Our dealers keep asking for a small motorised linear stage: one axis that moves a camera, lens or probe along a bench and puts it back in place. Labs and builders of test rigs buy them. Count on 400 a year. They live indoors and dry, and make short moves with rests between.

It needs 152.4 mm (6 in) of travel at 10 mm/s. Level, it carries 15.9 kg, with the load off centre by up to 3.6 N m sideways or 2.5 N m in line. Upright, it lifts 4.5 kg and must stay put with the power off, even while a dealer swaps the motor. One full motor step should move it 5 µm or less. A knock of 535 N along the travel or 624 N straight down mustn't hurt it. Keep it within 350 mm long, 65 mm wide without cables and 1.5 kg, motor included, with the payload face no more than 35 mm above the mounting face. The controller must know about either end before anything hits. No cable may move with the payload, and customers must be able to take out wear from outside with ordinary keys.

It takes a size 23 two-phase stepper: 47.14 mm bolt square, 38.1 mm pilot, 6.35 mm shaft. Customers' controllers give 24 V, 1.2 A a phase and 15 W for the axis. Payloads screw to four #6-32 threads, 19.05 mm across by 41.3 mm along. The end away from the motor must bolt to two of those, so one stage can stand on another. Existing clamps grip a foot 35.4 mm wide whose 45 degree shoulders start 1.6 mm up. We have lathes, mills, saws and a grinder, and suppliers for castings, mouldings, sheet work, profiles, plating, gears and standard parts.

The designer's answer:

**What has to be pushed, and what has to hold**

Upright, 4.5 kg is 44 N. Level, 15.9 kg is 156 N, which rests on whatever guides the carriage. If that is a pair of 45 degree flanks, the normal force is 156 × 1.41 = 221 N, and at a friction of 0.15 it drags 33 N. Off-centre loads press harder: 3.6 N m sideways, on flanks whose forces act some 32 mm apart, raises the normal forces to about 540 N in all and the drag to 81 N. A drive rated at 105 N covers that, and leaves 61 N for drag when it lifts 44 N.

The stage must hold with the motor removed, which decides the drive. A belt falls at once. A ball screw of 1 mm lead would hold 4.5 kg only on the motor's detent torque, and that goes with the motor. A plain screw holds by its own friction. With 200 steps a turn, 5 µm caps the lead at 1 mm. I take 3/8-40, whose 0.635 mm lead gives 3.2 µm a step. Its slope is 0.635 / (π × 9.1) = 0.022, far below any likely friction, so it locks.

The price is efficiency and speed. With about 0.21 of friction across the thread's flanks, 105 N needs 105 × 4.56 × (0.022 + 0.21) = 111 N mm. Ten mm/s is 945 rpm. A size 23 motor of 0.9 N m at 3 A holds 0.36 N m at 1.2 A. I expect about 0.2 N m at speed, which a test must confirm. A stall at 1.2 A pushes with some 350 N.

**Ways that can be closed up**

For the guide I compare round rods, ball rails and plain ways. Two 12 mm rods spanning 216 mm sag 0.08 mm at mid-travel under 156 N, and ordinary closed bushes can't be tightened as they wear. Two size 7 ball rails would fit, but their preload is set by the size of the balls, so a customer can't take out wear. Plain ways can be part of the beam that the clamps already grip.

So the base is an I-beam 35.4 mm wide and 18.9 high, with a 90 degree vee along each upper edge. The carriage wraps both ways on four strips of filled PTFE, 3.6 by 0.8 mm. Each strip touches its flank over about 2.25 mm, or 114 mm² along the 50.8 mm carriage. The knock of 624 N puts 441 N on each upper strip, 3.9 MPa. The off-centre payloads peak at about 3.5 MPa, when 2.5 N m in line leaves the load on 28 mm of the strips' length. A 100 mm carriage would be steadier, but takes the stage to 363 mm.

Two slots leave a web 2 mm thick in the carriage's right side, and the jaw outside it swings on that web. Two M4 screws from that side pull it in. The strips cure clamped on a gauge way, so a 0.1 mm glue line takes up scatter and nothing needs lapping.

The nut is an upright acetal plug, 19.02 mm across, that the screw crosses. Two slits let a set screw in the carriage's left side close it on the thread. Both adjustments are thus made from outside.

The length adds up as 152.4 of travel, 50.8 of carriage, 7.0 for two stop heads and 1.4 for switch overrun: 211.6 mm. The base is 215.9.

**Keeping the screw true to the ways**

If the screw ended in the air, 10 N sideways at its tip would bend it 0.58 mm. It therefore runs in a small ball bearing in the end plate, free to float 0.3 mm each way, and all thrust goes to the motor end. There a matched pair of 6 by 17 by 6 angular contact bearings takes 1040 N either way, against the knock's 535 N. A thin M6 x 0.75 nut clamps the inner rings. A steel flange with two #6-32 screws clamps the outer rings with about 2 kN. The pair stands 0.7 mm proud of its seat, so the flange bears on the rings and not on the block.

Two 1/8 inch dowels at each end of the base set both bearing seats to the ways. Two more set the motor plate to the block.

The motor sits in line, since beside the base it would break the 65 mm width. Screw and motor each have their own bearings, so they meet in a beam coupling good for 0.13 mm of offset and 1.8 N m. Holes from below reach its two clamp screws. I order the motor with a 15 mm shaft. The usual 20.6 mm would run into the screw's stub, or make the stage 5.6 mm longer.

The block is an L: a 6.35 mm leg screwed to the base, and a body over the screw heads. The knock tries to lever it off about its foot: 535 × 22.2 / 9 = 1320 N, or 660 N on each #10-32 screw, well below the 3 kN that 3 N m of tightening gives.

**Ends, stops and wires**

Putting the switches in the two end pieces keeps every cable still. Each is a sealed miniature switch, wired normally closed so that a broken core reads as a limit. It stands on two posts that fix where it opens, and is potted in. It opens 0.7 mm before the carriage meets a nylon screw head. At a stall that head bears 350 N on about 13 mm², 26 MPa. The far cable runs round a fixing screw in the end plate, then under the base in its channel. A cable tie at the block's leg takes any pull on it, and a P-clip holds the near one.

**Making 400 a year**

Base and carriage are lengths of 6061-T6 extrusion, since their slots, troughs and shoulders run straight through. Only ends, feet, ways, strip seats, top and holes are cut. A small press run will last years. The base is hard anodised for the strips to run on. End plate, block and motor plate are milled from 6061-T6; 400 a year doesn't justify casting tools, and the bearing seats would be machined anyway. The screw is thread-rolled and nickel plated, its ends are turned and its journals ground. The nut is turned from rod, the flange laser cut, and the strips sawn from tape. Motor, bearings, coupling, switches, dowels and screws are bought.

**Putting it together and taking it apart**

Dowels go into the base, then the carriage with its strips and nut slides on. The block follows with its switch already potted. The screw, carrying its bearing pair, enters from behind and winds through the nut. Then come the flange, coupling, end plate, tail bearing and its ring, cables, motor plate and motor. To swap a motor, turn the screw until the rear coupling clamp faces its hole, which moves the payload 0.64 mm at most. With a dead motor, fingers can turn it by the thread that lies bare beyond the carriage. Then loosen the clamp from below and take out four screws; the thread holds the payload.

**Check against the brief**

- Travel: met, 156.7 mm between switching points.
- Speed, 10 mm/s: to be tested, on the motor's torque at 945 rpm.
- 15.9 kg level, with either moment: met on strip pressure, 3.5 MPa of the 7 usual for filled PTFE; wear to be tested.
- 4.5 kg upright: 105 N of rated thrust covers it, subject to the same motor test. Holding without power or motor: met by the thread's friction.
- Step: met, 3.2 µm.
- Return to place: not shown; the client must name a tolerance, and backlash be measured.
- Short moves with rests: not shown. At 105 N the thread turns 10 W into heat, and how long the nut bears that must be worked out.
- 535 N along: bearings, flange and screws hold. The nut's slit ends should yield at about 700 N, to be tested.
- 624 N down: strips hold, at 3.9 MPa of 7. The flexing jaw may open some 0.04 mm, to be tested.
- Size: met, 314 mm of 350 long, 58 of 65 wide over the motor's cable grommet, payload face 31 of 35 above the base's underside. Over a flat bench the riser makes that 36.6, and the client must say which counts.
- Mass: met, about 1.3 kg of 1.5.
- Warning at both ends, still cables: met.
- Taking out wear from outside: met for the nut, with a 3/32 inch key. The guide, with a T20, closes by only some 0.04 mm a flank, to be tested; strips worn further must be replaced. At the peak of 3.5 MPa and a typical 10⁻⁶ mm³ of wear per N m, 0.04 mm lasts 11 km, or over half a million moves of 20 mm; the strips' own rate is to be tested.
- Size 23 motor: bolt square, pilot and shaft diameter met, but the usual shaft is too long. Unless the client agrees to spares with 15 mm shafts, the block must grow by 5.6 mm, to 320 overall.
- 24 V and 1.2 A: met. 15 W: to be tested. At 105 N the shaft takes 0.111 × 99 = 11 W and the windings 2 × 1.2² × 0.85 = 2.4 W, before iron losses, which must be worked out and may take 1.6 W.
- Payload threads and clamp foot: met, #6-32 at 19.05 by 41.3 mm, and 35.4 mm wide with shoulders from 1.6.
- Standing on another stage: the holes match, but only two #6 screws hold it; strength to be tested.

Some weak spots stay open until the client has answered on them, and customers must be warned of the two that can hurt someone. The motor hangs 5.6 mm below the mounting face, so the stage needs a riser or a table edge, with room below for the key to the rear coupling clamp. At a full 3 A a stall could reach nearly 900 N and break the nut, so the current limit matters. The motor's label states it, 1.2 A a phase at most, and a spare motor needs the same label. The nut's halves would stay shut in their seat round the screw, where 900 N on some 230 mm² of thread is 4 MPa, about a tenth of what filled acetal bears in shear. They should thus still hold an upright payload, which a test must confirm. A failed switch means a new end piece. The gap between carriage and end pieces is unguarded and can pinch. The block's label warns of it at both ends, and the manual, still to be written, must tell builders of rigs to guard it where hands can reach. Whether the stage needs its own guard is a question for the client. The block and the motor stand 4 and 20 mm above the payload face, so a payload that overhangs toward them needs a spacer.

design.py (build123d, millimetres) builds the pieces and their assembly, and ends with product, the parts list, where each made piece names the folder of its shop programs. Its other words: bodies: what moves as one, the first standing still; joins: how the copies of a body hold; joints: a tree, each at 0 in the pose drawn; flexible: thin and springy; stops: copies that meet at the end of a range; couples: gears, screws, belts and cables; followers: pushed along until they touch; cables: drawn only; order: each copy with the way it comes from, and how far; show: about six seconds of the product at work; stands: false if it is held, hung or bolted down; mounted: what a wall, door or bench holds; in_place: wound, tied or threaded where it sits; carries: the load of its use; yearly: how many are made in a year; spec: the ratings, loads, sizes and flows of such a product; drives: what moves each axis; tools: tool points with their payload. Part 1 of 2:

FILE: design.py
"""Motorized dovetail lead screw stage: 6 inch travel, 3/8-40 screw, size 23 stepper, two limit switches."""
import math
from collections import namedtuple

from build123d import *


# x runs across, y from the end plate toward the motor; heights (_Z) count from the underside of the base.

# Threads: major diameter, pitch, tap drill, clearance drill; cap screw head and key (ASME B18.3)
Thread = namedtuple("Thread", "d pitch drill clear head key", defaults=(None,) * 4)
NO_6 = Thread(3.505, 0.794, 2.7, 4.0, 5.74, 2.78)  # #6-32 UNC
NO_8 = Thread(4.166, 0.794, 3.4, 4.5, 6.86, 3.57)  # #8-32 UNC
NO_10 = Thread(4.826, 0.794, 4.0, 5.2, 7.92, 3.97)  # #10-32 UNF
M4 = Thread(4, 0.7, 3.3, 4.5, 7.5, 3.9)  # DIN 965 with a T20 socket, for a 90 degree countersink
LEAD = Thread(9.525, 0.635, 8.9)  # 3/8-40 UNS
PRELOAD = Thread(6, 0.75)  # M6 x 0.75
M2_5 = Thread(2.5, 0.45, 2.05, 2.7, 4.5, 2)  # ISO 4762, in the coupling
DRILL_POINT = 0.3  # height of a 118 degree point, in diameters
TAP_RUNOUT = 2  # drilled beyond a blind thread
LEAD_IN = 0.3  # chamfer on seats, shaft ends and edges
COUNTERBORE_D, COUNTERBORE_DEEP = 9, 5  # for a #10 cap screw

# Ball bearings: bore, outside, width, ball; from the pitch circle to the rings' shoulders, in ball diameters
Bearing = namedtuple("Bearing", "bore d width ball shoulder", defaults=(0.36,))
TAIL = Bearing(4.762, 12.7, 4.98, 2.38)  # R3ZZ
THRUST = Bearing(6, 17, 6, 3.175, 0.25)  # 706A, 30 degree contact, a matched pair face to face: 1040 N of thrust either way
ROTOR_BEARING = Bearing(8, 22, 7, 3.97)  # 608ZZ
SHIELD_SUNK, SHIELD_T = 0.4, 0.25  # shields and seals lie below the rings' faces

# Base
AXIS_Z = 22.6
BASE_L, BASE_H = 215.9, 18.9
WAY_X, WAY_Z = 18, 17  # where the two 45 degree flanks of a way meet
WAY_LAND = 0.3  # taken off that edge
WAY_LEAD_L, WAY_LEAD_ANGLE = 2, 15  # both ends of each way taper, to lead the pads on
NECK_X, RIB_X, RIB_LOW_Z, RIB_TOP_Z = 15, 16.9, 6.6, 11.7  # the side below each way
FOOT_LAND_Z = 1.6  # the cleats' 45 degree shoulder starts here
TROUGH_X, TROUGH_FLOOR_X, TROUGH_Z = 13, 9.5, 13.2
CHANNEL_FLOOR_X, CHANNEL_Z = 8.5, 7  # cable channel in the underside
PORT_X, PORT_Z = 11.9, 9.4  # two tapped holes in each end
PORT_DEEP, BASE_SCREW_L = 13.5, 5 / 8 * IN
DOWEL_D, DOWEL_L, DOWEL_FIT, DOWEL_DRILL = 3.175, 3 / 8 * IN, 0.02, 3  # pressed into one piece and sliding in the other, each by this much
WEB_DOWELS = (-5, 10.1), (5, 10.1)  # in each end of the base: they set the screw's bearings to the ways
WEB_DOWEL_DEEP, SOCKET_DEEP = 6.5, 3.5  # in the base, and in the end plate and the block's leg

# Carriage
CARRIAGE_L, CARRIAGE_W = 50.8, 44.5
CARRIAGE_LOW_Z, CARRIAGE_TOP_Z = 13.9, 31
CARRIAGE_AT = 95  # its front face from the end plate
PAD_W, PAD_T = 3.6, 0.8
PAD_BOND = 0.1  # the pads cure clamped on a gauge way that centres the nut's seat, and this glue line takes up the scatter of tape and seat
WAY_PLAY = 0.03  # on each flank: the base's hard coat fills 0.025, and the fit screws can close 0.04 more
VEE_DEEP = PAD_BOND + PAD_T + WAY_PLAY
VEE_X = WAY_X + VEE_DEEP * math.sqrt(2)
LIP_X = 16.5
ROOF_X, ROOF_Z = 12.2, 20.6  # over each way
KEEL_X, KEEL_Z = 9.2, 15.7  # in the trough
SLOT_W, WEB_T = 1.6, 2
INNER_SLOT_Z, OUTER_SLOT_Z = 28.4, 23.5
JAW_X = ROOF_X + 2 * SLOT_W + WEB_T
SCREW_BORE_D = 12.3
PATTERN_ACROSS, PATTERN_ALONG, PATTERN_DEEP = 19.05, 41.3, 7.5  # payload holes, repeated in the end plate
FIT_Y, FIT_Z, FIT_SCREW_L, FIT_HEAD_H, FIT_SINK_D = 15.9, 24, 16, 2.2, 8.6  # two screws pull at the web's foot and swing the right jaw in
MESH_Z, MESH_SCREW_L = 25.4, 7 / 16 * IN
NUT_SEAT_D, NUT_D, NUT_H = 19.05, 19.02, CARRIAGE_TOP_Z - KEEL_Z
SLIT_X, SLIT_W = 1.5, 1

# End plate and motor block
END_W, END_T, END_TOP_Z, END_R = 47.6, 9.5, 29.8, 1.2
END_LOW_Z = 0.4  # both stand clear of the table, so that the base seats
PATTERN_HIGH_Z, PATTERN_LOW_Z = 20.6, 7.8
SPOT_FACE_D, SPOT_FACE_DEEP = 6.6, 1  # inside the upper pair: a #6 head on a lock washer stays behind the hard stop
TAIL_DEEP, TAIL_FLOAT = 2.3, 0.3  # the bearing below the outer face, and the room on each side of it
PASS_D = 10.8  # round the lead screw
RING_GROOVE_D, RING_GROOVE_W, RING_T, RING_LUG, RING_B, RING_HOLE, RING_GAP = 13.46, 1, 0.89, 2.5, 1.35, 1.2, 3.2  # ASME B27.7, 1/2 inch bore
GROOVE_W, GROOVE_R, NOTCH_Z = 3.5, 7.05, 4.6
NOTCH_X = GROOVE_R - PORT_X
BLOCK_L, BLOCK_TOP_Z = 29.4, 34.9
BLOCK_UNDER_Z, LEG_T = 14.1, 6.35  # the block is an L, whose leg is screwed to the base
BELLY_Z, BELLY_X, BELLY_ROOT_X, BELLY_R = 10.8, 6, 10.5, 8  # under the bearings, between the heads of the base screws
BROW, BLOCK_EDGE = 1, 0.5  # chamfers on the block's top
COVE_R, COVE_H, COVE_LAND = 2, 1.5, 0.3  # the top blends into the motor plate
STOP_X, FAR_STOP_Z, NEAR_STOP_Z, STOP_L = -15.5, 26.9, 24.3, 1 / 4 * IN
SMALL_HOLE_DEEP = 7.6  # thread for a #6 screw that goes 1/4 inch in
POCKET_H, POCKET_DEEP, POCKET_R, NEAR_POCKET_L = 15.5, 5, 1.75, LEG_T + GROOVE_W
FAR_POCKET_Z, NEAR_POCKET_Z = 19.15, 23.4
CLIP_Y, CLIP_Z, CLIP_POCKET_W, CLIP_POCKET_DEEP, CLIP_HOLE_DEEP = 18, 19.5, 10.2, 3, 6  # in the block's left side
CLIP_W, CLIP_T, CLIP_BORE, CLIP_LOOP_Z, CLIP_SCREW_L = 9.5, 0.8, 1 / 8 * IN, 10.6, 1 / 4 * IN
GRIP_W, GRIP_Z = 3, 4  # a notch in the leg that pinches the far cable

# Spindle, from the front face of the block
LIP_T, PRELOAD_NUT_T, PRELOAD_NUT_AF = 1.5, 3, 10
STACK_END = LIP_T + 2 * THRUST.width  # the preload is ground into the pair: nut and retainer clamp its rings solid
PAIR_PROUD = 0.7  # of its seat, so that the retainer bears on the narrowest matched pair of ISO 492 and its ears stay off the floor
SEAT_END = STACK_END - PAIR_PROUD
RETAINER_D, RETAINER_BORE, RETAINER_T, RETAINER_PLAY, RETAINER_SCREW_L = 20, 12.4, 3, 0.25, 3 / 8 * IN
EAR_AT, EAR_R, EAR_TURN = 12, 3.4, 18  # the retainer's ears are turned to pass the holes of hard stop and clip
EAR_HOLE_DEEP = 7.1  # thread for the retainer's screws
TAIL_COLLAR_D, THRUST_COLLAR_D, COLLAR_L, RELIEF_D, RELIEF_W = 6.6, 8, 1, 5, 1.5
COUPLING_L, COUPLING_D, HUB_L, BEAM_BORE, BEAM_SLITS, BEAM_SLIT_W, BEAM_BRIDGE = 20, 16, 6.5, 7, 5, 0.5, 2.5
CLAMP_X, CLAMP_SEAT, CLAMP_SLIT_W, CLAMP_SCREW_L, ACCESS_D = 5.2, 1.9, 0.8, 6, 5
STUB_D, SLIP = 5, 0.01  # the stub, and its play in the open clamp
STUB_FROM = STACK_END + PRELOAD_NUT_T + LEAD_IN  # the coupling stops on the stub's shoulder
STUB_END = STUB_FROM + HUB_L
CLAMP_Y = STUB_FROM + HUB_L / 2, STUB_FROM + COUPLING_L - HUB_L / 2
TAIL_JOURNAL_D, THRUST_JOURNAL_D = TAIL.bore + 0.006, THRUST.bore - 0.006  # ground to m5 and g5; both seats are bored to H7

# Motor plate
PLATE_W, PLATE_T, PLATE_CORNER = 55.4, 9.5, 2
PILOT_SEAT_D, PILOT_SEAT_DEEP = 38.15, 2  # for the NEMA 23 pilot
PLATE_BORE = 19  # round the coupling
PLATE_SCREW_X, PLATE_SCREW_Z, PLATE_SCREW_L, PLATE_SCREW_DEEP = 19, 28.5, 1 / 2 * IN, 11.5
PLATE_DOWELS, PLATE_DOWEL_DEEP = ((-13.5, 17.5), (11.5, 31)), 5.5  # in the block, on both sides of the retainer

# Stepper, NEMA 23
MOTOR_W, MOTOR_L, MOTOR_PITCH, MOTOR_HOLE, MOTOR_SCREW_L = 56.4, 50, 47.14, 5.1, 5 / 8 * IN
PILOT_D, PILOT_H, SHAFT_D, SHAFT_L = 38.1, 1.6, 6.35, 15  # ordered with the short shaft
FLANGE_T, FLANGE_R, SCALLOP_X, SCALLOP_R = 5, 3.5, 17.8, 6.5
STACK_FROM, STACK_TO = 9.5, 40
YOKE_R, SHOE_R, AIR_R, POLE_W, COIL_T, COIL_H, END_TURN = 24, 19.4, 17.9, 6, 2.4, 3.7, 2.3
ROTOR_R, ROTOR_TEETH, MAGNET_T = 17.75, 50, 3
TIE_X, TIE_Y, TIE_D, TIE_HEAD_D, TIE_L = 14, 22.5, 3, 5.5, 42
REAR_BEARING_AT, WAVE_BORE, WAVE_D, WAVE_H = 40.7, 17.8, 21.6, 0.8
GROMMET_AT, GROMMET_H, GROMMET_W, GROMMET_PROUD = 44.5, 12, 7, 1.5

# Limit switch, from the face of its plate
SWITCH_L, SWITCH_T, SWITCH_H, SWITCH_PROUD = 13.3, 5.3, 6, 1.1
FAR_SWITCH_Z, NEAR_SWITCH_Z = 19.95, 23.65
PLUNGER_OFF, PLUNGER_D, PLUNGER_FREE, BOOT_D, BOOT_TOP = 4.15, 1.6, 4.9, 4.2, 3.2
PLUNGER_OPENS, PLUNGER_TRAVEL = 0.7, 2  # the hard stop is reached halfway between the two
LUG_AT, LUG_T, LUG_W, LUG_L = (-5.4, -1.6), 0.4, 1.6, 3  # common and normally closed
BOND = 0.05  # glue line under the switch
POST_AT, POST_PITCH, POST_D, POST_L = 3, 8.3, 1.95, 1.2  # two posts on the case set the point at which it opens
POST_HOLE_D, POST_HOLE_DEEP = 2, 1.4
NOSE_L, RESIN_R = 1.3, 1.5  # the end plate's resin runs out along the cable, and its lower corner is round
SWITCH_X = POCKET_DEEP - END_W / 2 - BOND - SWITCH_T / 2

# Cables, plugs and labels
LIMIT_CABLE_D, MOTOR_CABLE_D = 3.3, 5
RUN_Z, CORE_D, STRIPPED = 2.3, 0.8, 2.2  # the far cable's height under the base; cores and their free length
STRAP_W, STRAP_T, STRAP_HEAD, STRAP_HEAD_H = 2.5, 1, 4.5, 3.8  # a cable tie in front of the leg takes a pull on the far cable
PLUG_PITCH, PLUG_L, PLUG_TOWER_L, PLUG_H = 4.2, 10, 9.5, 9.6
LABEL_T, BLOCK_LABEL, MOTOR_LABEL = 0.1, (40, 11), (24.5, 35)
CARRIAGE_LABEL, CARRIAGE_LABEL_Y, CARRIAGE_LABEL_Z = (38, 5.5), 5, 18
KNURL_RIBS, KNURL_R = 24, 0.15  # on the hard stops' heads

RISE = MOTOR_W / 2 - AXIS_Z  # the motor hangs below the base, which is clamped on a riser this high
PLATE_Y = BASE_L + BLOCK_L
MOTOR_Y = PLATE_Y + PLATE_T
TAIL_Y = TAIL_DEEP - END_T
SCREW_L = BASE_L + STUB_END - TAIL_Y
CABLE_SUNK = GROOVE_W / 2  # a limit cable's middle below the end plate's outer face
UP = (Align.CENTER, Align.CENTER, Align.MIN)
DOWN = (Align.CENTER, Align.CENTER, Align.MAX)


def rounded(corners):
    """A face from (x, y) or (x, y, radius) corners."""
    face = Face(Wire.make_polygon([c[:2] for c in corners]))
    for x, y, radius in (c for c in corners if len(c) == 3):
        face = face.fillet_2d(radius, [face.vertices().sort_by_distance((x, y, 0))[0]])
    return face if face.normal_at().Z > 0 else -face


def mirrored(corners):
    return [(-x, *rest) for x, *rest in reversed(corners)]


def turned(profile):
    """A solid of revolution about z from (radius, z) corners."""
    with BuildPart() as solid:
        with BuildSketch(Plane.XZ):
            add(rounded(profile))
        revolve(axis=Axis.Z)
    return solid.part


def blind_hole(d, deep, drill, drilled):
    """A tapped or reamed hole down from z = 0, and the drilled hole beyond it."""
    return turned([(0, 0), (d / 2, 0), (d / 2, -deep), (drill / 2, -deep), (drill / 2, -drilled), (0, -drilled - DRILL_POINT * drill)])


def tapped_hole(thread, deep):
    return blind_hole(thread.d, deep, thread.drill, deep + TAP_RUNOUT)


def dowel_hole(fit, deep):
    """Reamed larger than the dowel by fit, with a lead-in."""
    d = DOWEL_D + fit
    with BuildPart() as hole:
        add(blind_hole(d, deep, DOWEL_DRILL, deep + 0.5))
        Cone(0, d / 2 + LEAD_IN, d / 2 + LEAD_IN, align=DOWN)
    return hole.part


def front(y, *spots):
    """Places (x, z) on a face at y that looks toward the end plate."""
    return Locations(*[Plane((x, y, z), x_dir=(1, 0, 0), z_dir=(0, -1, 0)) for x, z in spots])


def rear(y, *spots):
    """Places (x, z) on a face at y that looks toward the motor."""
    return Locations(*[Plane((x, y, z), x_dir=(1, 0, 0), z_dir=(0, 1, 0)) for x, z in spots])


def side(x, *spots):
    """Places (y, z) on the left or right face at x."""
    return Locations(*[Plane((x, y, z), x_dir=(0, 1, 0), z_dir=(x, 0, 0)) for y, z in spots])


def pair(x, z):
    return (-x, z), (x, z)


def posts(y, z):
    """(y, z) of the two posts of a limit switch."""
    return (y, z - POST_PITCH / 2), (y, z + POST_PITCH / 2)


def base_section(stock=0.0):
    """The I-beam, with stock on its flanks and feet as extruded."""
    way_x, land_x = WAY_X + stock * math.sqrt(2), WAY_X - WAY_LAND
    half = [(CHANNEL_FLOOR_X, CHANNEL_Z, 1.5), (TROUGH_X, 0), *[(TROUGH_X, -stock)] * (stock > 0), (land_x, -stock), (land_x, FOOT_LAND_Z),
            (NECK_X, FOOT_LAND_Z + land_x - NECK_X, 0.5), (NECK_X, RIB_LOW_Z - 1, 0.5), (RIB_X, RIB_LOW_Z, 0.4), (RIB_X, RIB_TOP_Z, 0.4),
            (NECK_X, RIB_TOP_Z, 0.5), (NECK_X, WAY_Z - (way_x - NECK_X)), (land_x, WAY_Z - (way_x - land_x)), (land_x, WAY_Z + way_x - land_x),
            (way_x - (BASE_H - WAY_Z), BASE_H), (TROUGH_X, BASE_H, 0.4), (TROUGH_FLOOR_X, TROUGH_Z, 1)]
    return half + mirrored(half)


def make_base():
    port, press_hole = tapped_hole(NO_10, PORT_DEEP), dowel_hole(-DOWEL_FIT, WEB_DOWEL_DEEP)
    flank, sin, cos = WAY_X - NECK_X, math.sin(math.radians(WAY_LEAD_ANGLE)), math.cos(math.radians(WAY_LEAD_ANGLE))
    tapers = [Plane((hand * WAY_X, end - way * WAY_LEAD_L, WAY_Z), x_dir=(hand * cos, way * sin, 0), z_dir=(-hand * sin, way * cos, 0))
              for end, way in ((0, -1), (BASE_L, 1)) for hand in (-1, 1)]
    with BuildPart() as base:
        with BuildSketch(Plane.XZ):
            add(rounded(base_section()))
        extrude(amount=-BASE_L)
        with BuildSketch(*tapers):
            add(rounded([(0, 0), (-flank, -flank), (1, -flank), (1, flank), (-flank, flank)]))
        extrude(amount=2 * WAY_LEAD_L, mode=Mode.SUBTRACT)
        for face, y in ((front, 0), (rear, BASE_L)):
            with face(y, *pair(PORT_X, PORT_Z)):
                add(port, mode=Mode.SUBTRACT)
            with face(y, *WEB_DOWELS):
                add(press_hole, mode=Mode.SUBTRACT)
    return base.part


def carriage_section(stock=0.0):
    """Fixed jaw on the left; on the right two slots leave a web on which the other jaw flexes."""
    vee_x, half_w, top, slot_r = VEE_X - stock * math.sqrt(2), CARRIAGE_W / 2, CARRIAGE_TOP_Z + stock, SLOT_W / 2 - 0.05
    jaw = [(vee_x - (ROOF_Z - WAY_Z), ROOF_Z), (vee_x, WAY_Z), (LIP_X, WAY_Z - (vee_x - LIP_X)), (LIP_X, CARRIAGE_LOW_Z), (half_w, CARRIAGE_LOW_Z, 1.2), (half_w, top, 0.6)]
    inner_slot = [(ROOF_X, ROOF_Z, 1), (ROOF_X, INNER_SLOT_Z, slot_r), (ROOF_X + SLOT_W, INNER_SLOT_Z, slot_r), (ROOF_X + SLOT_W, ROOF_Z, 1)]
    outer_slot = [(JAW_X, top, 0.4), (JAW_X, OUTER_SLOT_Z, slot_r), (JAW_X - SLOT_W, OUTER_SLOT_Z, slot_r), (JAW_X - SLOT_W, top, 0.4)]
    return [(KEEL_X, KEEL_Z, 1), *inner_slot, *jaw, *outer_slot, *mirrored(jaw), (-ROOF_X, ROOF_Z, 1), (-KEEL_X, KEEL_Z, 1)]


def make_carriage():
    payload_hole = tapped_hole(NO_6, PATTERN_DEEP)
    with BuildPart() as carriage:
        with BuildSketch(Plane.XZ):
            add(rounded(carriage_section()))
            with Locations((0, AXIS_Z)):
                Circle(SCREW_BORE_D / 2, mode=Mode.SUBTRACT)
        extrude(amount=CARRIAGE_L / 2, both=True)
        with Locations((0, 0, CARRIAGE_TOP_Z)):
            CounterSinkHole(NUT_SEAT_D / 2, NUT_SEAT_D / 2 + LEAD_IN, counter_sink_angle=90)
            with GridLocations(PATTERN_ACROSS, PATTERN_ALONG, 2, 2):
                add(payload_hole, mode=Mode.SUBTRACT)
        with side(CARRIAGE_W / 2, *pair(FIT_Y, FIT_Z)):  # clear through jaw and web, tapped in the body
            Cylinder(M4.clear / 2, CARRIAGE_W / 2 - ROOF_X - SLOT_W / 2, align=DOWN, mode=Mode.SUBTRACT)
            Cone(0, FIT_SINK_D / 2, FIT_SINK_D / 2, align=DOWN, mode=Mode.SUBTRACT)
            Cylinder(M4.d / 2, CARRIAGE_W / 2 - 1.5, align=DOWN, mode=Mode.SUBTRACT)
        with side(-CARRIAGE_W / 2, (0, MESH_Z)):
            Cylinder(NO_10.d / 2, CARRIAGE_W / 2, align=DOWN, mode=Mode.SUBTRACT)
    return carriage.part


def make_bearing_pad():
    with BuildPart() as pad:
        with BuildSketch():
            Rectangle(PAD_W, CARRIAGE_L)
        extrude(amount=PAD_T)
    return pad.part


def make_drive_nut():
    """An upright plug that the screw crosses at z = 0; the mesh screw closes its slits."""
    with BuildPart() as nut:
        with Locations((0, 0, KEEL_Z - AXIS_Z)):
            Cylinder(NUT_D / 2, NUT_H, align=UP)
        chamfer(nut.edges().group_by(Axis.Z)[0], LEAD_IN)
        with front(-NUT_D / 2, (0, 0)):
            Hole(LEAD.d / 2, NUT_D)
        with BuildSketch(Plane.XY.offset(KEEL_Z - AXIS_Z)):
            with Locations((SLIT_X, NUT_D / 2), (-SLIT_X, -NUT_D / 2)):
                Rectangle(SLIT_W, NUT_D)
        extrude(amount=NUT_H, mode=Mode.SUBTRACT)
    return nut.part


def on_screw(y):
    """From the block's front face to the lead screw's own z, which starts at its tail."""
    return BASE_L + y - TAIL_Y


def screw_tail(stock=0.0):
    """(radius, z) from the tail end to the thread, with stock on the journal before it is ground."""
    r = TAIL_JOURNAL_D / 2 + stock
    return [(r - stock - LEAD_IN, 0), (r, LEAD_IN + stock), (r, TAIL.width), (TAIL_COLLAR_D / 2, TAIL.width), (TAIL_COLLAR_D / 2, TAIL.width + COLLAR_L),
            (LEAD.d / 2 - 0.5, TAIL.width + COLLAR_L), (LEAD.d / 2, TAIL.width + COLLAR_L + 0.5)]


def screw_head(stock=0.0):
    """(radius, z) from the thread to the motor end: collar, journal, relief, nut's thread, stub"""
    r, stub = THRUST_JOURNAL_D / 2, (STUB_D - SLIP) / 2
    steps = [(LEAD.d / 2, LIP_T - COLLAR_L - 0.5), (LEAD.d / 2 - 0.5, LIP_T - COLLAR_L), (THRUST_COLLAR_D / 2, LIP_T - COLLAR_L), (THRUST_COLLAR_D / 2, LIP_T),
             (r + stock, LIP_T), (r + stock, STACK_END - RELIEF_W), (RELIEF_D / 2, STACK_END - RELIEF_W), (RELIEF_D / 2, STACK_END), (r, STACK_END),
             (r, STUB_FROM - LEAD_IN), (r - LEAD_IN, STUB_FROM), (stub, STUB_FROM), (stub, STUB_END - LEAD_IN), (stub - LEAD_IN, STUB_END)]
    return [(radius, on_screw(y)) for radius, y in steps]


def make_lead_screw():
    with BuildPart() as screw:
        with BuildSketch(Plane.XZ):
            add(rounded([(0, 0), *screw_tail(), *screw_head(), (0, SCREW_L)]))
        revolve(axis=Axis.Z)
    return screw.part


def retainer_outline(play=0.0, turn=0.0):
    """(x, y, radius) corners of a diamond round the bearing and both ears, anticlockwise."""
    r, ear = RETAINER_D / 2 + play, EAR_R + play
    slant = math.acos((r - ear) / EAR_AT)
    corners = [(r / math.cos(slant), ear), (r / math.sin(slant), r)] * 2
    return [(reach * math.cos(math.radians(turn + 90 * k)), reach * math.sin(math.radians(turn + 90 * k)), radius) for k, (reach, radius) in enumerate(corners)]


def ears():
    """(x, z) of the retainer's screws."""
    x, drop = EAR_AT * math.cos(math.radians(EAR_TURN)), EAR_AT * math.sin(math.radians(EAR_TURN))
    return (-x, AXIS_Z + drop), (x, AXIS_Z - drop)


def make_bearing_retainer():
    """A flange that two screws, at 0.7 N m, draw on to the outer rings: 2 kN against the block's lip."""
    with BuildPart() as retainer:
        with BuildSketch():
            add(rounded(retainer_outline()))
            Circle(RETAINER_BORE / 2, mode=Mode.SUBTRACT)
            with Locations(*pair(EAR_AT, 0)):
                Circle(NO_6.clear / 2, mode=Mode.SUBTRACT)
        extrude(amount=RETAINER_T)
    return retainer.part


def cable_notch(width, top):
    """Where the far switch's cable passes the end plate and the block's leg."""
    with BuildSketch() as notch:
        with Locations((NOTCH_X, 0)):
            SlotCenterToCenter(2 * top, width, rotation=90)
    return notch.sketch


def make_end_plate():
    notch, seat_deep = cable_notch(GROOVE_W, NOTCH_Z), TAIL_DEEP + TAIL.width + TAIL_FLOAT
    socket = dowel_hole(DOWEL_FIT, SOCKET_DEEP)
    with BuildPart() as plate:
        with BuildSketch(Plane.XZ):
            with Locations((0, END_LOW_Z)):
                RectangleRounded(END_W, END_TOP_Z - END_LOW_Z, END_R, align=(Align.CENTER, Align.MIN))
        extrude(amount=END_T)
        chamfer(plate.edges().filter_by(Plane.XZ), LEAD_IN)
        with front(-END_T, (0, AXIS_Z)):  # tail bearing and its ring
            CounterBoreHole(PASS_D / 2, TAIL.d / 2, seat_deep, END_T)
            Cone(0, TAIL.d / 2 + LEAD_IN, TAIL.d / 2 + LEAD_IN, align=DOWN, mode=Mode.SUBTRACT)
            with Locations((0, 0, RING_GROOVE_W + TAIL_FLOAT - TAIL_DEEP)):
                Cylinder(RING_GROOVE_D / 2, RING_GROOVE_W, align=DOWN, mode=Mode.SUBTRACT)
        with front(-END_T, *pair(PORT_X, PORT_Z)):
            CounterBoreHole(NO_10.clear / 2, COUNTERBORE_D / 2, COUNTERBORE_DEEP, END_T)
        with front(-END_T, *pair(PATTERN_ACROSS / 2, PATTERN_HIGH_Z), *pair(PATTERN_ALONG / 2, PATTERN_LOW_Z)):
            Hole(NO_6.clear / 2, END_T)
        with rear(0, *pair(PATTERN_ACROSS / 2, PATTERN_HIGH_Z)):
            Cylinder(SPOT_FACE_D / 2, SPOT_FACE_DEEP, align=DOWN, mode=Mode.SUBTRACT)
        with rear(0, *WEB_DOWELS):
            add(socket, mode=Mode.SUBTRACT)
        with front(-END_T, (STOP_X, FAR_STOP_Z)):
            Hole(NO_6.d / 2, END_T)
        with side(-END_W / 2, (-END_T / 2, FAR_POCKET_Z)):
            Box(END_T, POCKET_H, POCKET_DEEP, align=DOWN, mode=Mode.SUBTRACT)
        with side(POCKET_DEEP - END_W / 2, *posts(-POST_AT, FAR_SWITCH_Z)):
            Cylinder(POST_HOLE_D / 2, POST_HOLE_DEEP, align=DOWN, mode=Mode.SUBTRACT)
        with BuildSketch(Plane.XZ.offset(END_T)):  # cable groove round the left screw
            with BuildLine():
                bend = CenterArc((-PORT_X, PORT_Z), GROOVE_R, 0, 90)
                Line(bend @ 0, (NOTCH_X, 0))
                Line(bend @ 1, (-END_W / 2, PORT_Z + GROOVE_R))
            trace(line_width=GROOVE_W)
        extrude(amount=-GROOVE_W, mode=Mode.SUBTRACT)
        extrude(Plane.XZ * notch, amount=END_T, mode=Mode.SUBTRACT)
    return plate.part


def block_outline(stock=0.0):
    """Seen from behind, up to the crest of the cove."""
    x, top, edge = END_W / 2 + stock, BLOCK_TOP_Z + COVE_H + stock, BLOCK_EDGE + COVE_H
    half = [(x, END_LOW_Z - stock), (x, top - edge), (x - edge, top)]
    return half + mirrored(half)


def block_underside(reach, stock=0.0):
    """(x, z) behind the leg, from the right to the left."""
    half = [(reach, BLOCK_UNDER_Z - stock), (BELLY_ROOT_X, BLOCK_UNDER_Z - stock, BELLY_R), (BELLY_X, BELLY_Z - stock)]
    return half + mirrored(half)


def near_pocket(past=0.0):
    """(y, z) round the block's switch pocket, and the cable's way down behind the leg."""
    low, top = NEAR_POCKET_Z - POCKET_H / 2, NEAR_POCKET_Z + POCKET_H / 2
    return [(-past, top), (NEAR_POCKET_L, top, POCKET_R), (NEAR_POCKET_L, BLOCK_UNDER_Z - past), (LEG_T, BLOCK_UNDER_Z - past), (LEG_T, low), (-past, low)]


def make_motor_block():
    notch, cove_y, above = cable_notch(GRIP_W, GRIP_Z), BLOCK_L - COVE_LAND, BLOCK_TOP_Z + 2 * COVE_R
    bore = turned([(0, 0), (PASS_D / 2, 0), (PASS_D / 2, LIP_T), (THRUST.d / 2, LIP_T), (THRUST.d / 2, SEAT_END - LEAD_IN), (THRUST.d / 2 + LEAD_IN, SEAT_END),
                   (0, SEAT_END)])
    small_hole, clip_hole, plate_hole = tapped_hole(NO_6, SMALL_HOLE_DEEP), tapped_hole(NO_6, CLIP_HOLE_DEEP), tapped_hole(NO_10, PLATE_SCREW_DEEP)
    ear_hole, press_hole, socket = tapped_hole(NO_6, EAR_HOLE_DEEP), dowel_hole(-DOWEL_FIT, PLATE_DOWEL_DEEP), dowel_hole(DOWEL_FIT, SOCKET_DEEP)
    with BuildPart() as block:
        with BuildSketch(Plane.XZ):
            add(rounded(block_outline()))
        extrude(amount=-BLOCK_L)
        with BuildSketch(Plane.YZ):  # the top, from the brow to the cove
            add(rounded([(0, BLOCK_TOP_Z - BROW), (BROW, BLOCK_TOP_Z), (cove_y, BLOCK_TOP_Z, COVE_R), (cove_y, above), (0, above)]))
        extrude(amount=END_W / 2, both=True, mode=Mode.SUBTRACT)
        with BuildSketch(Plane.XZ.offset(-BLOCK_L)):  # relief behind the leg
            add(rounded([*block_underside(END_W), (-END_W, 0), (END_W, 0)]))
        extrude(amount=BLOCK_L - LEG_T, mode=Mode.SUBTRACT)
        with rear(0, (0, AXIS_Z)):
            add(bore, mode=Mode.SUBTRACT)
        with BuildSketch(Plane.XZ.offset(-BLOCK_L)):  # room for retainer and coupling
            with Locations((0, AXIS_Z)):
                add(rounded(retainer_outline(RETAINER_PLAY, -EAR_TURN)))
        extrude(amount=BLOCK_L - SEAT_END, mode=Mode.SUBTRACT)
        with rear(SEAT_END, *ears()):
            add(ear_hole, mode=Mode.SUBTRACT)
        with rear(LEG_T, *pair(PORT_X, PORT_Z)):
            Cylinder(NO_10.clear / 2, LEG_T, align=DOWN, mode=Mode.SUBTRACT)
        with front(0, *WEB_DOWELS):
            add(socket, mode=Mode.SUBTRACT)
        extrude(Plane.XZ * notch, amount=-LEG_T, mode=Mode.SUBTRACT)
        with front(0, (STOP_X, NEAR_STOP_Z)):
            add(small_hole, mode=Mode.SUBTRACT)
        with rear(BLOCK_L, *pair(PLATE_SCREW_X, PLATE_SCREW_Z)):
            add(plate_hole, mode=Mode.SUBTRACT)
        with rear(BLOCK_L, *PLATE_DOWELS):
            add(press_hole, mode=Mode.SUBTRACT)
        with Locations((CLAMP_X, CLAMP_Y[0], BELLY_Z)):  # a key reaches the coupling's front clamp from below
            Cylinder(ACCESS_D / 2, AXIS_Z - BELLY_Z, align=UP, mode=Mode.SUBTRACT)
        with BuildSketch(Plane.YZ.offset(-END_W / 2)):
            add(rounded(near_pocket()))
        extrude(amount=POCKET_DEEP, mode=Mode.SUBTRACT)
        with side(POCKET_DEEP - END_W / 2, *posts(POST_AT, NEAR_SWITCH_Z)):
            Cylinder(POST_HOLE_D / 2, POST_HOLE_DEEP, align=DOWN, mode=Mode.SUBTRACT)
        with BuildSketch(Plane.YZ.offset(-END_W / 2)):
            with Locations((CLIP_Y, BLOCK_UNDER_Z)):
                SlotCenterToCenter(2 * (CLIP_Z - BLOCK_UNDER_Z), CLIP_POCKET_W, rotation=90)
        extrude(amount=CLIP_POCKET_DEEP, mode=Mode.SUBTRACT)
        with side(CLIP_POCKET_DEEP - END_W / 2, (CLIP_Y, CLIP_Z)):
            add(clip_hole, mode=Mode.SUBTRACT)
    return block.part


def make_motor_plate():
    with BuildPart() as plate:
        with BuildSketch(Plane.XZ) as outline:
            with Locations((0, AXIS_Z)):
                Rectangle(PLATE_W, PLATE_W)
            chamfer(outline.vertices(), PLATE_CORNER)
        extrude(amount=-PLATE_T)
        chamfer(plate.edges().filter_by(Plane.XZ), LEAD_IN)
        with rear(PLATE_T, (0, AXIS_Z)):  # NEMA 23 pilot and bolt square
            CounterBoreHole(PLATE_BORE / 2, PILOT_SEAT_D / 2, PILOT_SEAT_DEEP, PLATE_T)
            with Locations((0, 0, -LEAD_IN)):
                Cone(PILOT_SEAT_D / 2, PILOT_SEAT_D / 2 + LEAD_IN, LEAD_IN, align=UP, mode=Mode.SUBTRACT)
            with GridLocations(MOTOR_PITCH, MOTOR_PITCH, 2, 2):
                Hole(NO_8.d / 2, PLATE_T)
        with rear(PLATE_T, *pair(PLATE_SCREW_X, PLATE_SCREW_Z)):
            CounterBoreHole(NO_10.clear / 2, COUNTERBORE_D / 2, PILOT_SEAT_DEEP + COUNTERBORE_DEEP, PLATE_T)
        with front(0, *PLATE_DOWELS):
            CounterSinkHole((DOWEL_D + DOWEL_FIT) / 2, DOWEL_D / 2 + LEAD_IN, PLATE_T, 90)
        with Locations((CLAMP_X, CLAMP_Y[1] - BLOCK_L, AXIS_Z)):  # a key reaches the coupling's rear clamp from below
            Cylinder(ACCESS_D / 2, PLATE_W / 2, align=DOWN, mode=Mode.SUBTRACT)
    return plate.part


# Standard parts

def make_cap_screw(thread, length):
    with BuildPart() as screw:
        Cylinder(thread.head / 2, thread.d, align=UP)
        Cylinder(thread.d / 2, length, align=DOWN)
        ends = screw.edges().group_by(Axis.Z)
        chamfer(ends[0] + ends[-1], 0.1 * thread.d)
        with BuildSketch(Plane.XY.offset(thread.d)):
            RegularPolygon(thread.key / 2, 6, major_radius=False)
        extrude(amount=-0.55 * thread.d, mode=Mode.SUBTRACT)
    return screw.part


def make_hard_stop():
    plain = make_cap_screw(NO_6, STOP_L)
    with BuildPart() as stop:
        add(plain)
        with BuildSketch():
            with PolarLocations(NO_6.head / 2, KNURL_RIBS, 180 / KNURL_RIBS):
                Circle(KNURL_R)
        extrude(amount=NO_6.d, mode=Mode.SUBTRACT)
    return stop.part


def make_set_screw(thread, length, key):
    with BuildPart() as screw:
        Cylinder(thread.d / 2, length, align=DOWN)
        chamfer(screw.edges().group_by(Axis.Z)[0], 0.15 * thread.d)
        with BuildSketch():
            RegularPolygon(key / 2, 6, major_radius=False)
        extrude(amount=-0.5 * thread.d, mode=Mode.SUBTRACT)
    return screw.part


def make_fit_screw():
    with BuildPart() as screw:
        Cone(0, M4.d / 2 + FIT_HEAD_H, M4.d / 2 + FIT_HEAD_H, align=DOWN)
        Cylinder(M4.head / 2, FIT_SCREW_L, align=DOWN, mode=Mode.INTERSECT)
        Cylinder(M4.d / 2, FIT_SCREW_L, align=DOWN)
        chamfer(screw.edges().group_by(Axis.Z)[0], 0.4)
        with BuildSketch():
            Circle(M4.key / 2)
            with PolarLocations(0.55 * M4.key, 6):
                Circle(0.19 * M4.key, mode=Mode.SUBTRACT)
        extrude(amount=-1.5, mode=Mode.SUBTRACT)
    return screw.part


def make_ring(bore, d, thick):
    with BuildPart() as ring:
        with BuildSketch():
            Circle(d / 2)
            Circle(bore / 2, mode=Mode.SUBTRACT)
        extrude(amount=thick)
    return ring.part


def make_preload_nut():
    """Its corners are chamfered, so that it bears on the inner ring only."""
    r = PRELOAD_NUT_AF / 2
    crown = turned([(0, 0), (r, 0), (r + 1.5, 1.2), (r + 1.5, PRELOAD_NUT_T - 1.2), (r, PRELOAD_NUT_T), (0, PRELOAD_NUT_T)])
    with BuildPart() as nut:
        with BuildSketch():
            RegularPolygon(PRELOAD_NUT_AF / 2, 6, major_radius=False)
            Circle(PRELOAD.d / 2, mode=Mode.SUBTRACT)
        extrude(amount=PRELOAD_NUT_T)
        add(crown, mode=Mode.INTERSECT)
    return nut.part


def make_coupling():
    beams = COUPLING_L - 2 * HUB_L
    pitch = (beams - BEAM_SLIT_W) / (BEAM_SLITS - 1)
    with BuildPart() as coupling:
        Cylinder(COUPLING_D / 2, COUPLING_L, align=UP)
        chamfer(coupling.edges().filter_by(GeomType.CIRCLE), LEAD_IN)
        Hole(STUB_D / 2)
        with Locations((0, 0, HUB_L)):
            Cylinder(SHAFT_D / 2, COUPLING_L, align=UP, mode=Mode.SUBTRACT)
            Cylinder(BEAM_BORE / 2, beams, align=UP, mode=Mode.SUBTRACT)
        with Locations(*[((-1) ** k * BEAM_BRIDGE, 0, HUB_L + k * pitch) for k in range(BEAM_SLITS)]):
            Box(COUPLING_D, COUPLING_D + 1, BEAM_SLIT_W, align=UP, mode=Mode.SUBTRACT)
        with Locations(*[(COUPLING_D / 2, 0, y - STUB_FROM) for y in CLAMP_Y]):
            Box(COUPLING_D, CLAMP_SLIT_W, HUB_L, mode=Mode.SUBTRACT)
        with rear(CLAMP_SEAT, *[(CLAMP_X, y - STUB_FROM) for y in CLAMP_Y]):
            Cylinder(M2_5.head / 2 + 0.1, COUPLING_D, align=UP, mode=Mode.SUBTRACT)
            Cylinder(M2_5.clear / 2, CLAMP_SEAT, align=DOWN, mode=Mode.SUBTRACT)
            Cylinder(M2_5.d / 2, COUPLING_D, align=DOWN, mode=Mode.SUBTRACT)
    return coupling.part


def make_dowel():
    with BuildPart() as dowel:
        Cylinder(DOWEL_D / 2, DOWEL_L, align=UP)
        chamfer(dowel.edges().filter_by(GeomType.CIRCLE), LEAD_IN)
    return dowel.part


def make_inner_ring(size):
    pitch_r = (size.bore + size.d) / 4
    with BuildPart() as ring:
        Cylinder(pitch_r - size.shoulder * size.ball, size.width, align=UP)
        Hole(size.bore / 2)
        chamfer(ring.edges().filter_by(GeomType.CIRCLE).sort_by(SortBy.RADIUS)[:2], 0.2)
        with Locations((0, 0, size.width / 2)):
            Torus(pitch_r, size.ball / 2 + 0.02, mode=Mode.SUBTRACT)
    return ring.part


def make_outer_ring(size, angular=False):
    """With its balls and both shields or seals. An angular contact ring takes thrust on its face at z = 0, and its other shoulder is low."""
    pitch_r = (size.bore + size.d) / 4
    with BuildPart() as ring:
        Cylinder(size.d / 2, size.width, align=UP)
        chamfer(ring.edges().filter_by(GeomType.CIRCLE), 0.15)
        Hole(pitch_r + size.shoulder * size.ball)
        if angular:
            with Locations((0, 0, 0.55 * size.width)):
                Cylinder(pitch_r + 0.45 * size.ball, size.width, align=UP, mode=Mode.SUBTRACT)
        with Locations((0, 0, size.width / 2)):
            with PolarLocations(pitch_r, 8):
                Sphere(size.ball / 2)
        with BuildSketch(Plane.XY.offset(SHIELD_SUNK), Plane.XY.offset(size.width - SHIELD_SUNK - SHIELD_T)):
            Circle(size.d / 2 - 0.3)
            Circle(pitch_r - size.shoulder * size.ball + 0.1, mode=Mode.SUBTRACT)
        extrude(amount=SHIELD_T)
    return ring.part


def make_retaining_ring():
    """Drawn sprung into its groove, with the gap at -y."""
    r, lug_x = RING_GROOVE_D / 2, RING_GAP / 2 + RING_HOLE
    lug_y = -math.sqrt((r - RING_LUG + RING_HOLE) ** 2 - lug_x ** 2)
    with BuildPart() as ring:
        with BuildSketch():
            Circle(r)
            with Locations((0, -0.2 * RING_B)):
                Circle(r - 0.8 * RING_B, mode=Mode.SUBTRACT)
            with Locations(*pair(lug_x, lug_y)):
                Circle(RING_HOLE)
                Circle(RING_HOLE / 2, mode=Mode.SUBTRACT)
            Rectangle(RING_GAP + 0.2, 2 * r, align=(Align.CENTER, Align.MAX), mode=Mode.SUBTRACT)
        extrude(amount=RING_T)
    return ring.part


def make_cable_clip():
    """A P-clip: z = 0 is the pocket's floor, the screw is at the origin and the loop hangs at -y."""
    drop, r = CLIP_Z - CLIP_LOOP_Z, CLIP_BORE / 2 + CLIP_T
    with BuildPart() as clip:
        with BuildSketch(Plane.YZ):
            with Locations((-drop, 2 * CLIP_T - r)):
                Circle(r)
            with Locations((-drop, 0)):
                Rectangle(drop + CLIP_W / 2, 2 * CLIP_T, align=Align.MIN)
            with Locations((-drop, 2 * CLIP_T - r)):
                Circle(CLIP_BORE / 2, mode=Mode.SUBTRACT)
        extrude(amount=CLIP_W / 2, both=True)
        fillet(clip.edges().filter_by(Axis.Z).group_by(Axis.Y)[-1], CLIP_W / 2 - 0.1)
        Hole(NO_6.clear / 2)
    return clip.part


def make_cable_tie():
    """Drawn tight round a limit cable that runs along z, with its tail cut off."""
    r = LIMIT_CABLE_D / 2
    with BuildPart() as tie:
        with Locations((0, 0, STRAP_HEAD / 2)):
            Cylinder(r + STRAP_T, STRAP_W)
            with Locations((r + STRAP_HEAD_H / 2, 0, 0)):
                Box(STRAP_HEAD_H, STRAP_HEAD, STRAP_HEAD)
            Hole(r)
    return tie.part


def make_label(size):
    with BuildPart() as label:
        with BuildSketch():
            RectangleRounded(*size, 2)
        extrude(amount=LABEL_T)
    return label.part


def make_plug(columns):
    """A two-row latching plug; the cable enters at y = 0, and the keyed towers point to -y."""
    with BuildPart() as plug:
        Box(columns * PLUG_PITCH + 1.2, PLUG_L, PLUG_H, align=(Align.CENTER, Align.MAX, Align.MIN))
        with BuildSketch(Plane.XZ.offset(PLUG_L)) as towers:
            with Locations((0, PLUG_H / 2)):
                with GridLocations(PLUG_PITCH, PLUG_PITCH, columns, 2):
                    Rectangle(3.6, 3.6)
            chamfer(towers.vertices().group_by(Axis.Y)[0], 0.8)
            with Locations((0, PLUG_H / 2)):
                with GridLocations(PLUG_PITCH, PLUG_PITCH, columns, 2):
                    Rectangle(1.8, 1.8, mode=Mode.SUBTRACT)
        extrude(amount=PLUG_TOWER_L)
        with BuildSketch(Plane.YZ):  # latch
            with Locations((0, PLUG_H)):
                add(rounded([(-6, 0), (-6, 1.4), (-2, 1.4), (-2, 2.6), (-16, 2.6), (-16, 1.6), (-14, 0.4), (-14, 1.4), (-8, 1.4), (-8, 0)]))
        extrude(amount=1.7, both=True)
    return plug.part


# Limit switch: y = 0 is the face of its plate, and the plunger points to +y

def make_switch_case():
    with BuildPart() as case:
        with Locations((0, SWITCH_PROUD, 0)):
            Box(SWITCH_T, SWITCH_H, SWITCH_L, align=(Align.CENTER, Align.MAX, Align.CENTER))
        with rear(SWITCH_PROUD, (0, PLUNGER_OFF)):
            Hole(PLUNGER_D / 2 + 0.05, SWITCH_H - 1.5)
        with rear(SWITCH_PROUD, (0, 0.6)):
            Hole(0.6, 0.4)
        with side(SWITCH_T / 2, *posts(-POST_AT, 0)):
            Cylinder(POST_D / 2, POST_L, align=UP)
        chamfer(case.edges().group_by(Axis.X)[-1], 0.2)
    return case.part


def make_switch_boot():
    with BuildPart() as boot:
        with rear(SWITCH_PROUD, (0, PLUNGER_OFF)):
            Cylinder(BOOT_D / 2, 0.7, align=UP)
            Cone(BOOT_D / 2 - 0.2, PLUNGER_D / 2 + 0.4, BOOT_TOP - SWITCH_PROUD, align=UP)
            Hole(PLUNGER_D / 2 + 0.05)
    return boot.part


def make_switch_plunger():
    with BuildPart() as plunger:
        with rear(PLUNGER_FREE, (0, PLUNGER_OFF)):
            Cylinder(PLUNGER_D / 2, SWITCH_H, align=DOWN)
        fillet(plunger.edges().group_by(Axis.Y)[-1], 0.3)
    return plunger.part


def make_switch_terminals():
    with BuildPart() as lugs:
        with Locations(*[(0, SWITCH_PROUD - SWITCH_H, z) for z in LUG_AT]):
            Box(LUG_W, LUG_L, LUG_T, align=(Align.CENTER, Align.MAX, Align.CENTER))
    return lugs.part


def make_potting(pocket_off, far):
    """The resin round a switch, its lugs and the end of its cable."""
    lugs, floor, cable_z = make_switch_terminals(), SWITCH_T / 2 + BOND, sum(LUG_AT) / 2
    with BuildPart() as resin:
        with BuildSketch(Plane.YZ.offset(-END_W / 2 - SWITCH_X)) as fill:
            with Locations((0, pocket_off)):
                Rectangle(END_T if far else NEAR_POCKET_L, POCKET_H, align=(Align.MAX, Align.CENTER))
            if not far:
                fillet(fill.vertices().group_by(Axis.X)[0].sort_by(Axis.Y)[0], POCKET_R)
        extrude(amount=POCKET_DEEP)
        if far:
            fillet(resin.edges().filter_by(Axis.Y).group_by(Axis.Z)[0].sort_by(Axis.X)[-1], RESIN_R)
            with rear(-END_T, (floor + NOSE_L - GROOVE_W / 2, cable_z)):
                Cylinder(GROOVE_W / 2, GROOVE_W, align=UP)
        with Locations((0, SWITCH_PROUD, 0)):
            Box(SWITCH_T + 1, SWITCH_H, SWITCH_L, align=(Align.CENTER, Align.MAX, Align.CENTER), mode=Mode.SUBTRACT)
        add(lugs, mode=Mode.SUBTRACT)
        if far:
            with side(-LUG_W / 2, (CABLE_SUNK - END_T, cable_z)):
                Cylinder(LIMIT_CABLE_D / 2 + 0.02, POCKET_DEEP, align=DOWN, mode=Mode.SUBTRACT)
        else:
            with Locations((0, CABLE_SUNK - NEAR_POCKET_L, LUG_AT[0])):
                Cylinder(LIMIT_CABLE_D / 2 + 0.02, POCKET_H, align=UP, mode=Mode.SUBTRACT)
    return resin.part


# Stepper: z = 0 is the flange's face, the shaft points to -z and the lead leaves at -x

def motor_outline():
    """The body behind the flange, its corners scalloped for the screw heads."""
    edge = MOTOR_W / 2
    corner = [(edge, SCALLOP_X, 2), (SCALLOP_X, SCALLOP_X, SCALLOP_R), (SCALLOP_X, edge, 2)]
    upper = corner + mirrored(corner)
    return rounded(upper + [(x, -y, r) for x, y, r in reversed(upper)])


def tie_screws():
    return GridLocations(2 * TIE_X, 2 * TIE_Y, 2, 2)

def make_motor_front_cap():
    with BuildPart() as cap:
        with BuildSketch():
            RectangleRounded(MOTOR_W, MOTOR_W, FLANGE_R)
            with GridLocations(MOTOR_PITCH, MOTOR_PITCH, 2, 2):
                Circle(MOTOR_HOLE / 2, mode=Mode.SUBTRACT)
        extrude(amount=FLANGE_T)
        extrude(motor_outline(), amount=STACK_FROM)
        Cylinder(PILOT_D / 2, PILOT_H, align=DOWN)
        with Locations((0, 0, STACK_FROM)):
            CounterBoreHole(ROTOR_BEARING.d / 2, YOKE_R, STACK_FROM - ROTOR_BEARING.width, STACK_FROM)
            Hole(ROTOR_BEARING.d / 2 - 4)
            with tie_screws():
                Hole(TIE_D / 2, FLANGE_T + 1)
    return cap.part


def make_motor_rear_cap():
    with BuildPart() as cap:
        extrude(Pos(0, 0, STACK_TO) * motor_outline(), amount=MOTOR_L - STACK_TO)
        chamfer(cap.edges().group_by(Axis.Z)[-1], 0.6)
        with Locations((0, 0, STACK_TO)):
            Cylinder(YOKE_R, GROMMET_AT + MOTOR_CABLE_D / 2 + 0.5 - STACK_TO, align=UP, mode=Mode.SUBTRACT)
        with Locations((0, 0, REAR_BEARING_AT)):
            Cylinder(ROTOR_BEARING.d / 2 + 2.5, ROTOR_BEARING.width + WAVE_H, align=UP)
            Cylinder(ROTOR_BEARING.d / 2, ROTOR_BEARING.width + WAVE_H, align=UP, mode=Mode.SUBTRACT)
        with Locations((0, 0, MOTOR_L)):
            with tie_screws():
                CounterBoreHole(TIE_D / 2 + 0.1, TIE_HEAD_D / 2 + 0.1, TIE_D)
        with side(-MOTOR_W / 2, (0, GROMMET_AT)):
            Cylinder(GROMMET_W / 2, MOTOR_W / 2 - YOKE_R + 1, align=DOWN, mode=Mode.SUBTRACT)
    return cap.part


def make_motor_stator():
    with BuildPart() as stator:
        with BuildSketch(Plane.XY.offset(STACK_FROM)):
            add(motor_outline())
            Circle(YOKE_R, mode=Mode.SUBTRACT)
            Circle(SHOE_R)
            with PolarLocations(AIR_R + 4, 8, 22.5):
                Rectangle(8, POLE_W)
            with PolarLocations(AIR_R, 8):
                Rectangle(4, 2, mode=Mode.SUBTRACT)
            Circle(AIR_R, mode=Mode.SUBTRACT)
            with tie_screws():
                Circle(TIE_D / 2 + 0.1, mode=Mode.SUBTRACT)
        extrude(amount=STACK_TO - STACK_FROM)
    return stator.part


def make_motor_winding():
    stack = STACK_TO - STACK_FROM
    with BuildPart() as coil:
        with BuildSketch(Plane.YZ.offset(SHOE_R + 0.1)):
            RectangleRounded(POLE_W + 2 * COIL_T, stack + 2 * END_TURN, END_TURN)
            Rectangle(POLE_W, stack, mode=Mode.SUBTRACT)
        extrude(amount=COIL_H)
    with BuildPart() as winding:
        with Locations((0, 0, STACK_FROM + stack / 2)):
            with PolarLocations(0, 8, 22.5):
                add(coil.part)
    return winding.part


def make_motor_rotor():
    """Shaft, magnet and two toothed cups, half a tooth apart."""
    cup_l = (STACK_TO - STACK_FROM - MAGNET_T) / 2
    with BuildPart() as rotor:
        Cylinder(SHAFT_D / 2 - 0.005, SHAFT_L, align=DOWN)
        chamfer(rotor.edges().group_by(Axis.Z)[0], 0.4)
        Cylinder(ROTOR_BEARING.bore / 2, REAR_BEARING_AT + ROTOR_BEARING.width, align=UP)
        with Locations((0, 0, ROTOR_BEARING.width)):
            Cylinder(ROTOR_BEARING.bore / 2 + 1.5, REAR_BEARING_AT - ROTOR_BEARING.width, align=UP)
        with Locations((0, 0, STACK_FROM + cup_l)):
            Cylinder(ROTOR_R - 2, MAGNET_T, align=UP)
        for start, turn in ((STACK_FROM, 0), (STACK_TO - cup_l, 180 / ROTOR_TEETH)):
            with BuildSketch(Plane.XY.offset(start)):
                Circle(ROTOR_R)
                with PolarLocations(ROTOR_R, ROTOR_TEETH, turn):
                    Rectangle(1.6, 1.2, mode=Mode.SUBTRACT)
            extrude(amount=cup_l)
    return rotor.part


def make_motor_tie_screw():
    return make_cap_screw(Thread(TIE_D, 0.5, head=TIE_HEAD_D, key=2.5), TIE_L)


def make_motor_grommet():
    with BuildPart() as grommet:
        with BuildSketch(Plane.YZ.offset(-MOTOR_W / 2)):
            with Locations((0, GROMMET_AT)):
                RectangleRounded(GROMMET_H, GROMMET_W + 1, 2.5)
        extrude(amount=-GROMMET_PROUD, taper=20)
        with side(-MOTOR_W / 2, (0, GROMMET_AT)):
            Cylinder(GROMMET_W / 2, MOTOR_W / 2 - YOKE_R, align=DOWN)
            Hole(MOTOR_CABLE_D / 2)
    return grommet.part


def at(x, y, z):
    """A point of the stage, z counted from the underside of the base."""
    return [x, y, RISE + z]


def flat(y=0.0):
    return Pos(*at(0, y, 0))


def to_motor(y, x=0.0, z=AXIS_Z):
    """The piece's z points toward the motor, and its y down."""
    return Pos(*at(x, y, z)) * Rot(-90, 0, 0)


def to_tail(y, x=0.0, z=AXIS_Z):
    return Pos(*at(x, y, z)) * Rot(90, 0, 0)


def to_side(x, y, z):
    """The piece's z points out of the left or right side, and its y up."""
    return Location(Plane(at(x, y, z), x_dir=(0, x, 0), z_dir=(x, 0, 0)))


def on_flank(hand, rise):
    """A pad on the right (1) or left (-1) way, on its upper (1) or lower (-1) flank; the lower stops in the vee's root, the upper on the lower."""
    out, along = Vector(hand, 0, rise).normalized(), Vector(-hand, 0, rise).normalized()
    edge = -WAY_PLAY if rise > 0 else -VEE_DEEP
    middle = Vector(at(hand * WAY_X, CARRIAGE_Y, WAY_Z)) + along * (edge + PAD_W / 2) + out * WAY_PLAY
    return Location(Plane(middle, x_dir=along, z_dir=out))


CARRIAGE_Y = CARRIAGE_AT + CARRIAGE_L / 2
CLIP_X = CLIP_POCKET_DEEP - END_W / 2
LOOP_X = CLIP_X - CLIP_T + CLIP_BORE / 2
MOTOR_PLUG_AT, LIMIT_PLUG_AT = (-110, 205, 0), (-135, 205, 0)

if __name__ == "__main__":
    base_screw, retainer_screw, clamp_screw = make_cap_screw(NO_10, BASE_SCREW_L), make_cap_screw(NO_6, RETAINER_SCREW_L), make_cap_screw(M2_5, CLAMP_SCREW_L)
    plate_screw, motor_screw, hard_stop = make_cap_screw(NO_10, PLATE_SCREW_L), make_cap_screw(NO_8, MOTOR_SCREW_L), make_hard_stop()
    pad, fit_screw, dowel, tie_screw = make_bearing_pad(), make_fit_screw(), make_dowel(), make_motor_tie_screw()
    thrust_inner, thrust_outer = make_inner_ring(THRUST), make_outer_ring(THRUST, angular=True)
    rotor_inner, rotor_outer = make_inner_ring(ROTOR_BEARING), make_outer_ring(ROTOR_BEARING)
    case, boot, plunger, terminals = make_switch_case(), make_switch_boot(), make_switch_plunger(), make_switch_terminals()
    motor = to_motor(MOTOR_Y)
    thrusts = [to_motor(BASE_L + LIP_T), to_tail(BASE_L + STACK_END)]
    rotor_seats = [to_motor(MOTOR_Y + y) for y in (0, REAR_BEARING_AT)]
    switches = [Pos(*at(SWITCH_X, 0, FAR_SWITCH_Z)), Pos(*at(SWITCH_X, BASE_L, NEAR_SWITCH_Z)) * Rot(180, 0, 0)]
    assembly = Compound(children=[
        flat() * make_base(),  # Base-1
        flat() * make_end_plate(),  # End plate-1
        flat(BASE_L) * make_motor_block(),  # Motor block-1
        flat(PLATE_Y) * make_motor_plate(),  # Motor plate-1
        *[to_tail(COUNTERBORE_DEEP - END_T, x, z) * base_screw for x, z in pair(PORT_X, PORT_Z)],  # Base screw
        *[to_motor(BASE_L + LEG_T, x, z) * base_screw for x, z in pair(PORT_X, PORT_Z)],  # Base screw
        *[to_motor(MOTOR_Y - PILOT_SEAT_DEEP - COUNTERBORE_DEEP, x, z) * plate_screw for x, z in pair(PLATE_SCREW_X, PLATE_SCREW_Z)],  # Plate screw
        *[to_motor(PLATE_Y - PLATE_DOWEL_DEEP, x, z) * dowel for x, z in PLATE_DOWELS],  # Dowel
        *[to_tail(WEB_DOWEL_DEEP, x, z) * dowel for x, z in WEB_DOWELS],  # Dowel
        *[to_motor(BASE_L - WEB_DOWEL_DEEP, x, z) * dowel for x, z in WEB_DOWELS],  # Dowel
        flat(CARRIAGE_Y) * make_carriage(),  # Carriage-1
        *[on_flank(hand, rise) * pad for hand in (-1, 1) for rise in (-1, 1)],  # Bearing pad
        Pos(*at(0, CARRIAGE_Y, AXIS_Z)) * make_drive_nut(),  # Drive nut-1
        *[to_side(CARRIAGE_W / 2 + FIT_HEAD_H - (FIT_SINK_D - M4.d) / 2, CARRIAGE_Y + y, z) * fit_screw for y, z in pair(FIT_Y, FIT_Z)],  # Fit screw
        to_side(-NUT_D / 2 - MESH_SCREW_L, CARRIAGE_Y, MESH_Z) * make_set_screw(NO_10, MESH_SCREW_L, 2.38),  # Mesh screw-1
        to_motor(TAIL_Y) * make_lead_screw(),  # Lead screw-1
        to_motor(TAIL_Y) * make_inner_ring(TAIL),  # Tail bearing inner ring-1
        to_motor(TAIL_Y) * make_outer_ring(TAIL),  # Tail bearing outer ring-1
        to_motor(TAIL_Y - TAIL_FLOAT - (RING_GROOVE_W + RING_T) / 2) * Rot(0, 0, 8) * make_retaining_ring(),  # Retaining ring-1
        *[place * thrust_inner for place in thrusts],  # Thrust bearing inner ring
        *[place * thrust_outer for place in thrusts],  # Thrust bearing outer ring
        to_motor(BASE_L + STACK_END) * make_preload_nut(),  # Preload nut-1
        to_motor(BASE_L + STACK_END) * Rot(0, 0, EAR_TURN) * make_bearing_retainer(),  # Bearing retainer-1
        *[to_motor(BASE_L + STACK_END + RETAINER_T, x, z) * retainer_screw for x, z in ears()],  # Retainer screw
        to_motor(BASE_L + STUB_FROM) * make_coupling(),  # Coupling-1
        *[Pos(*at(CLAMP_X, BASE_L + y, AXIS_Z - CLAMP_SEAT)) * Rot(180, 0, 0) * clamp_screw for y in CLAMP_Y],  # Coupling screw
        motor * make_motor_front_cap(),  # Motor front cap-1
        motor * make_motor_stator(),  # Motor stator-1
        motor * make_motor_winding(),  # Motor winding-1
        motor * make_motor_rear_cap(),  # Motor rear cap-1
        motor * make_motor_rotor(),  # Motor rotor-1
        *[place * rotor_inner for place in rotor_seats],  # Motor bearing inner ring
        *[place * rotor_outer for place in rotor_seats],  # Motor bearing outer ring
        to_motor(MOTOR_Y + REAR_BEARING_AT + ROTOR_BEARING.width) * make_ring(WAVE_BORE, WAVE_D, WAVE_H),  # Motor wave washer-1
        *[to_motor(MOTOR_Y + MOTOR_L - TIE_D) * place * tie_screw for place in tie_screws()],  # Motor tie screw
        motor * make_motor_grommet(),  # Motor grommet-1
        *[to_motor(MOTOR_Y + FLANGE_T) * place * motor_screw for place in GridLocations(MOTOR_PITCH, MOTOR_PITCH, 2, 2)],  # Motor screw
        to_motor(0, STOP_X, FAR_STOP_Z) * hard_stop,  # Hard stop-1
        to_tail(BASE_L, STOP_X, NEAR_STOP_Z) * hard_stop,  # Hard stop-2
        *[place * case for place in switches],  # Limit switch case
        *[place * boot for place in switches],  # Limit switch boot
        *[place * plunger for place in switches],  # Limit switch plunger
        *[place * terminals for place in switches],  # Limit switch terminals
        switches[0] * make_potting(FAR_POCKET_Z - FAR_SWITCH_Z, far=True),  # End plate potting-1
        switches[1] * make_potting(NEAR_SWITCH_Z - NEAR_POCKET_Z, far=False),  # Block potting-1
        to_side(CLIP_X, BASE_L + CLIP_Y, CLIP_Z) * make_cable_clip(),  # Cable clip-1
        to_side(CLIP_X - 2 * CLIP_T, BASE_L + CLIP_Y, CLIP_Z) * make_cap_screw(NO_6, CLIP_SCREW_L),  # Clip screw-1
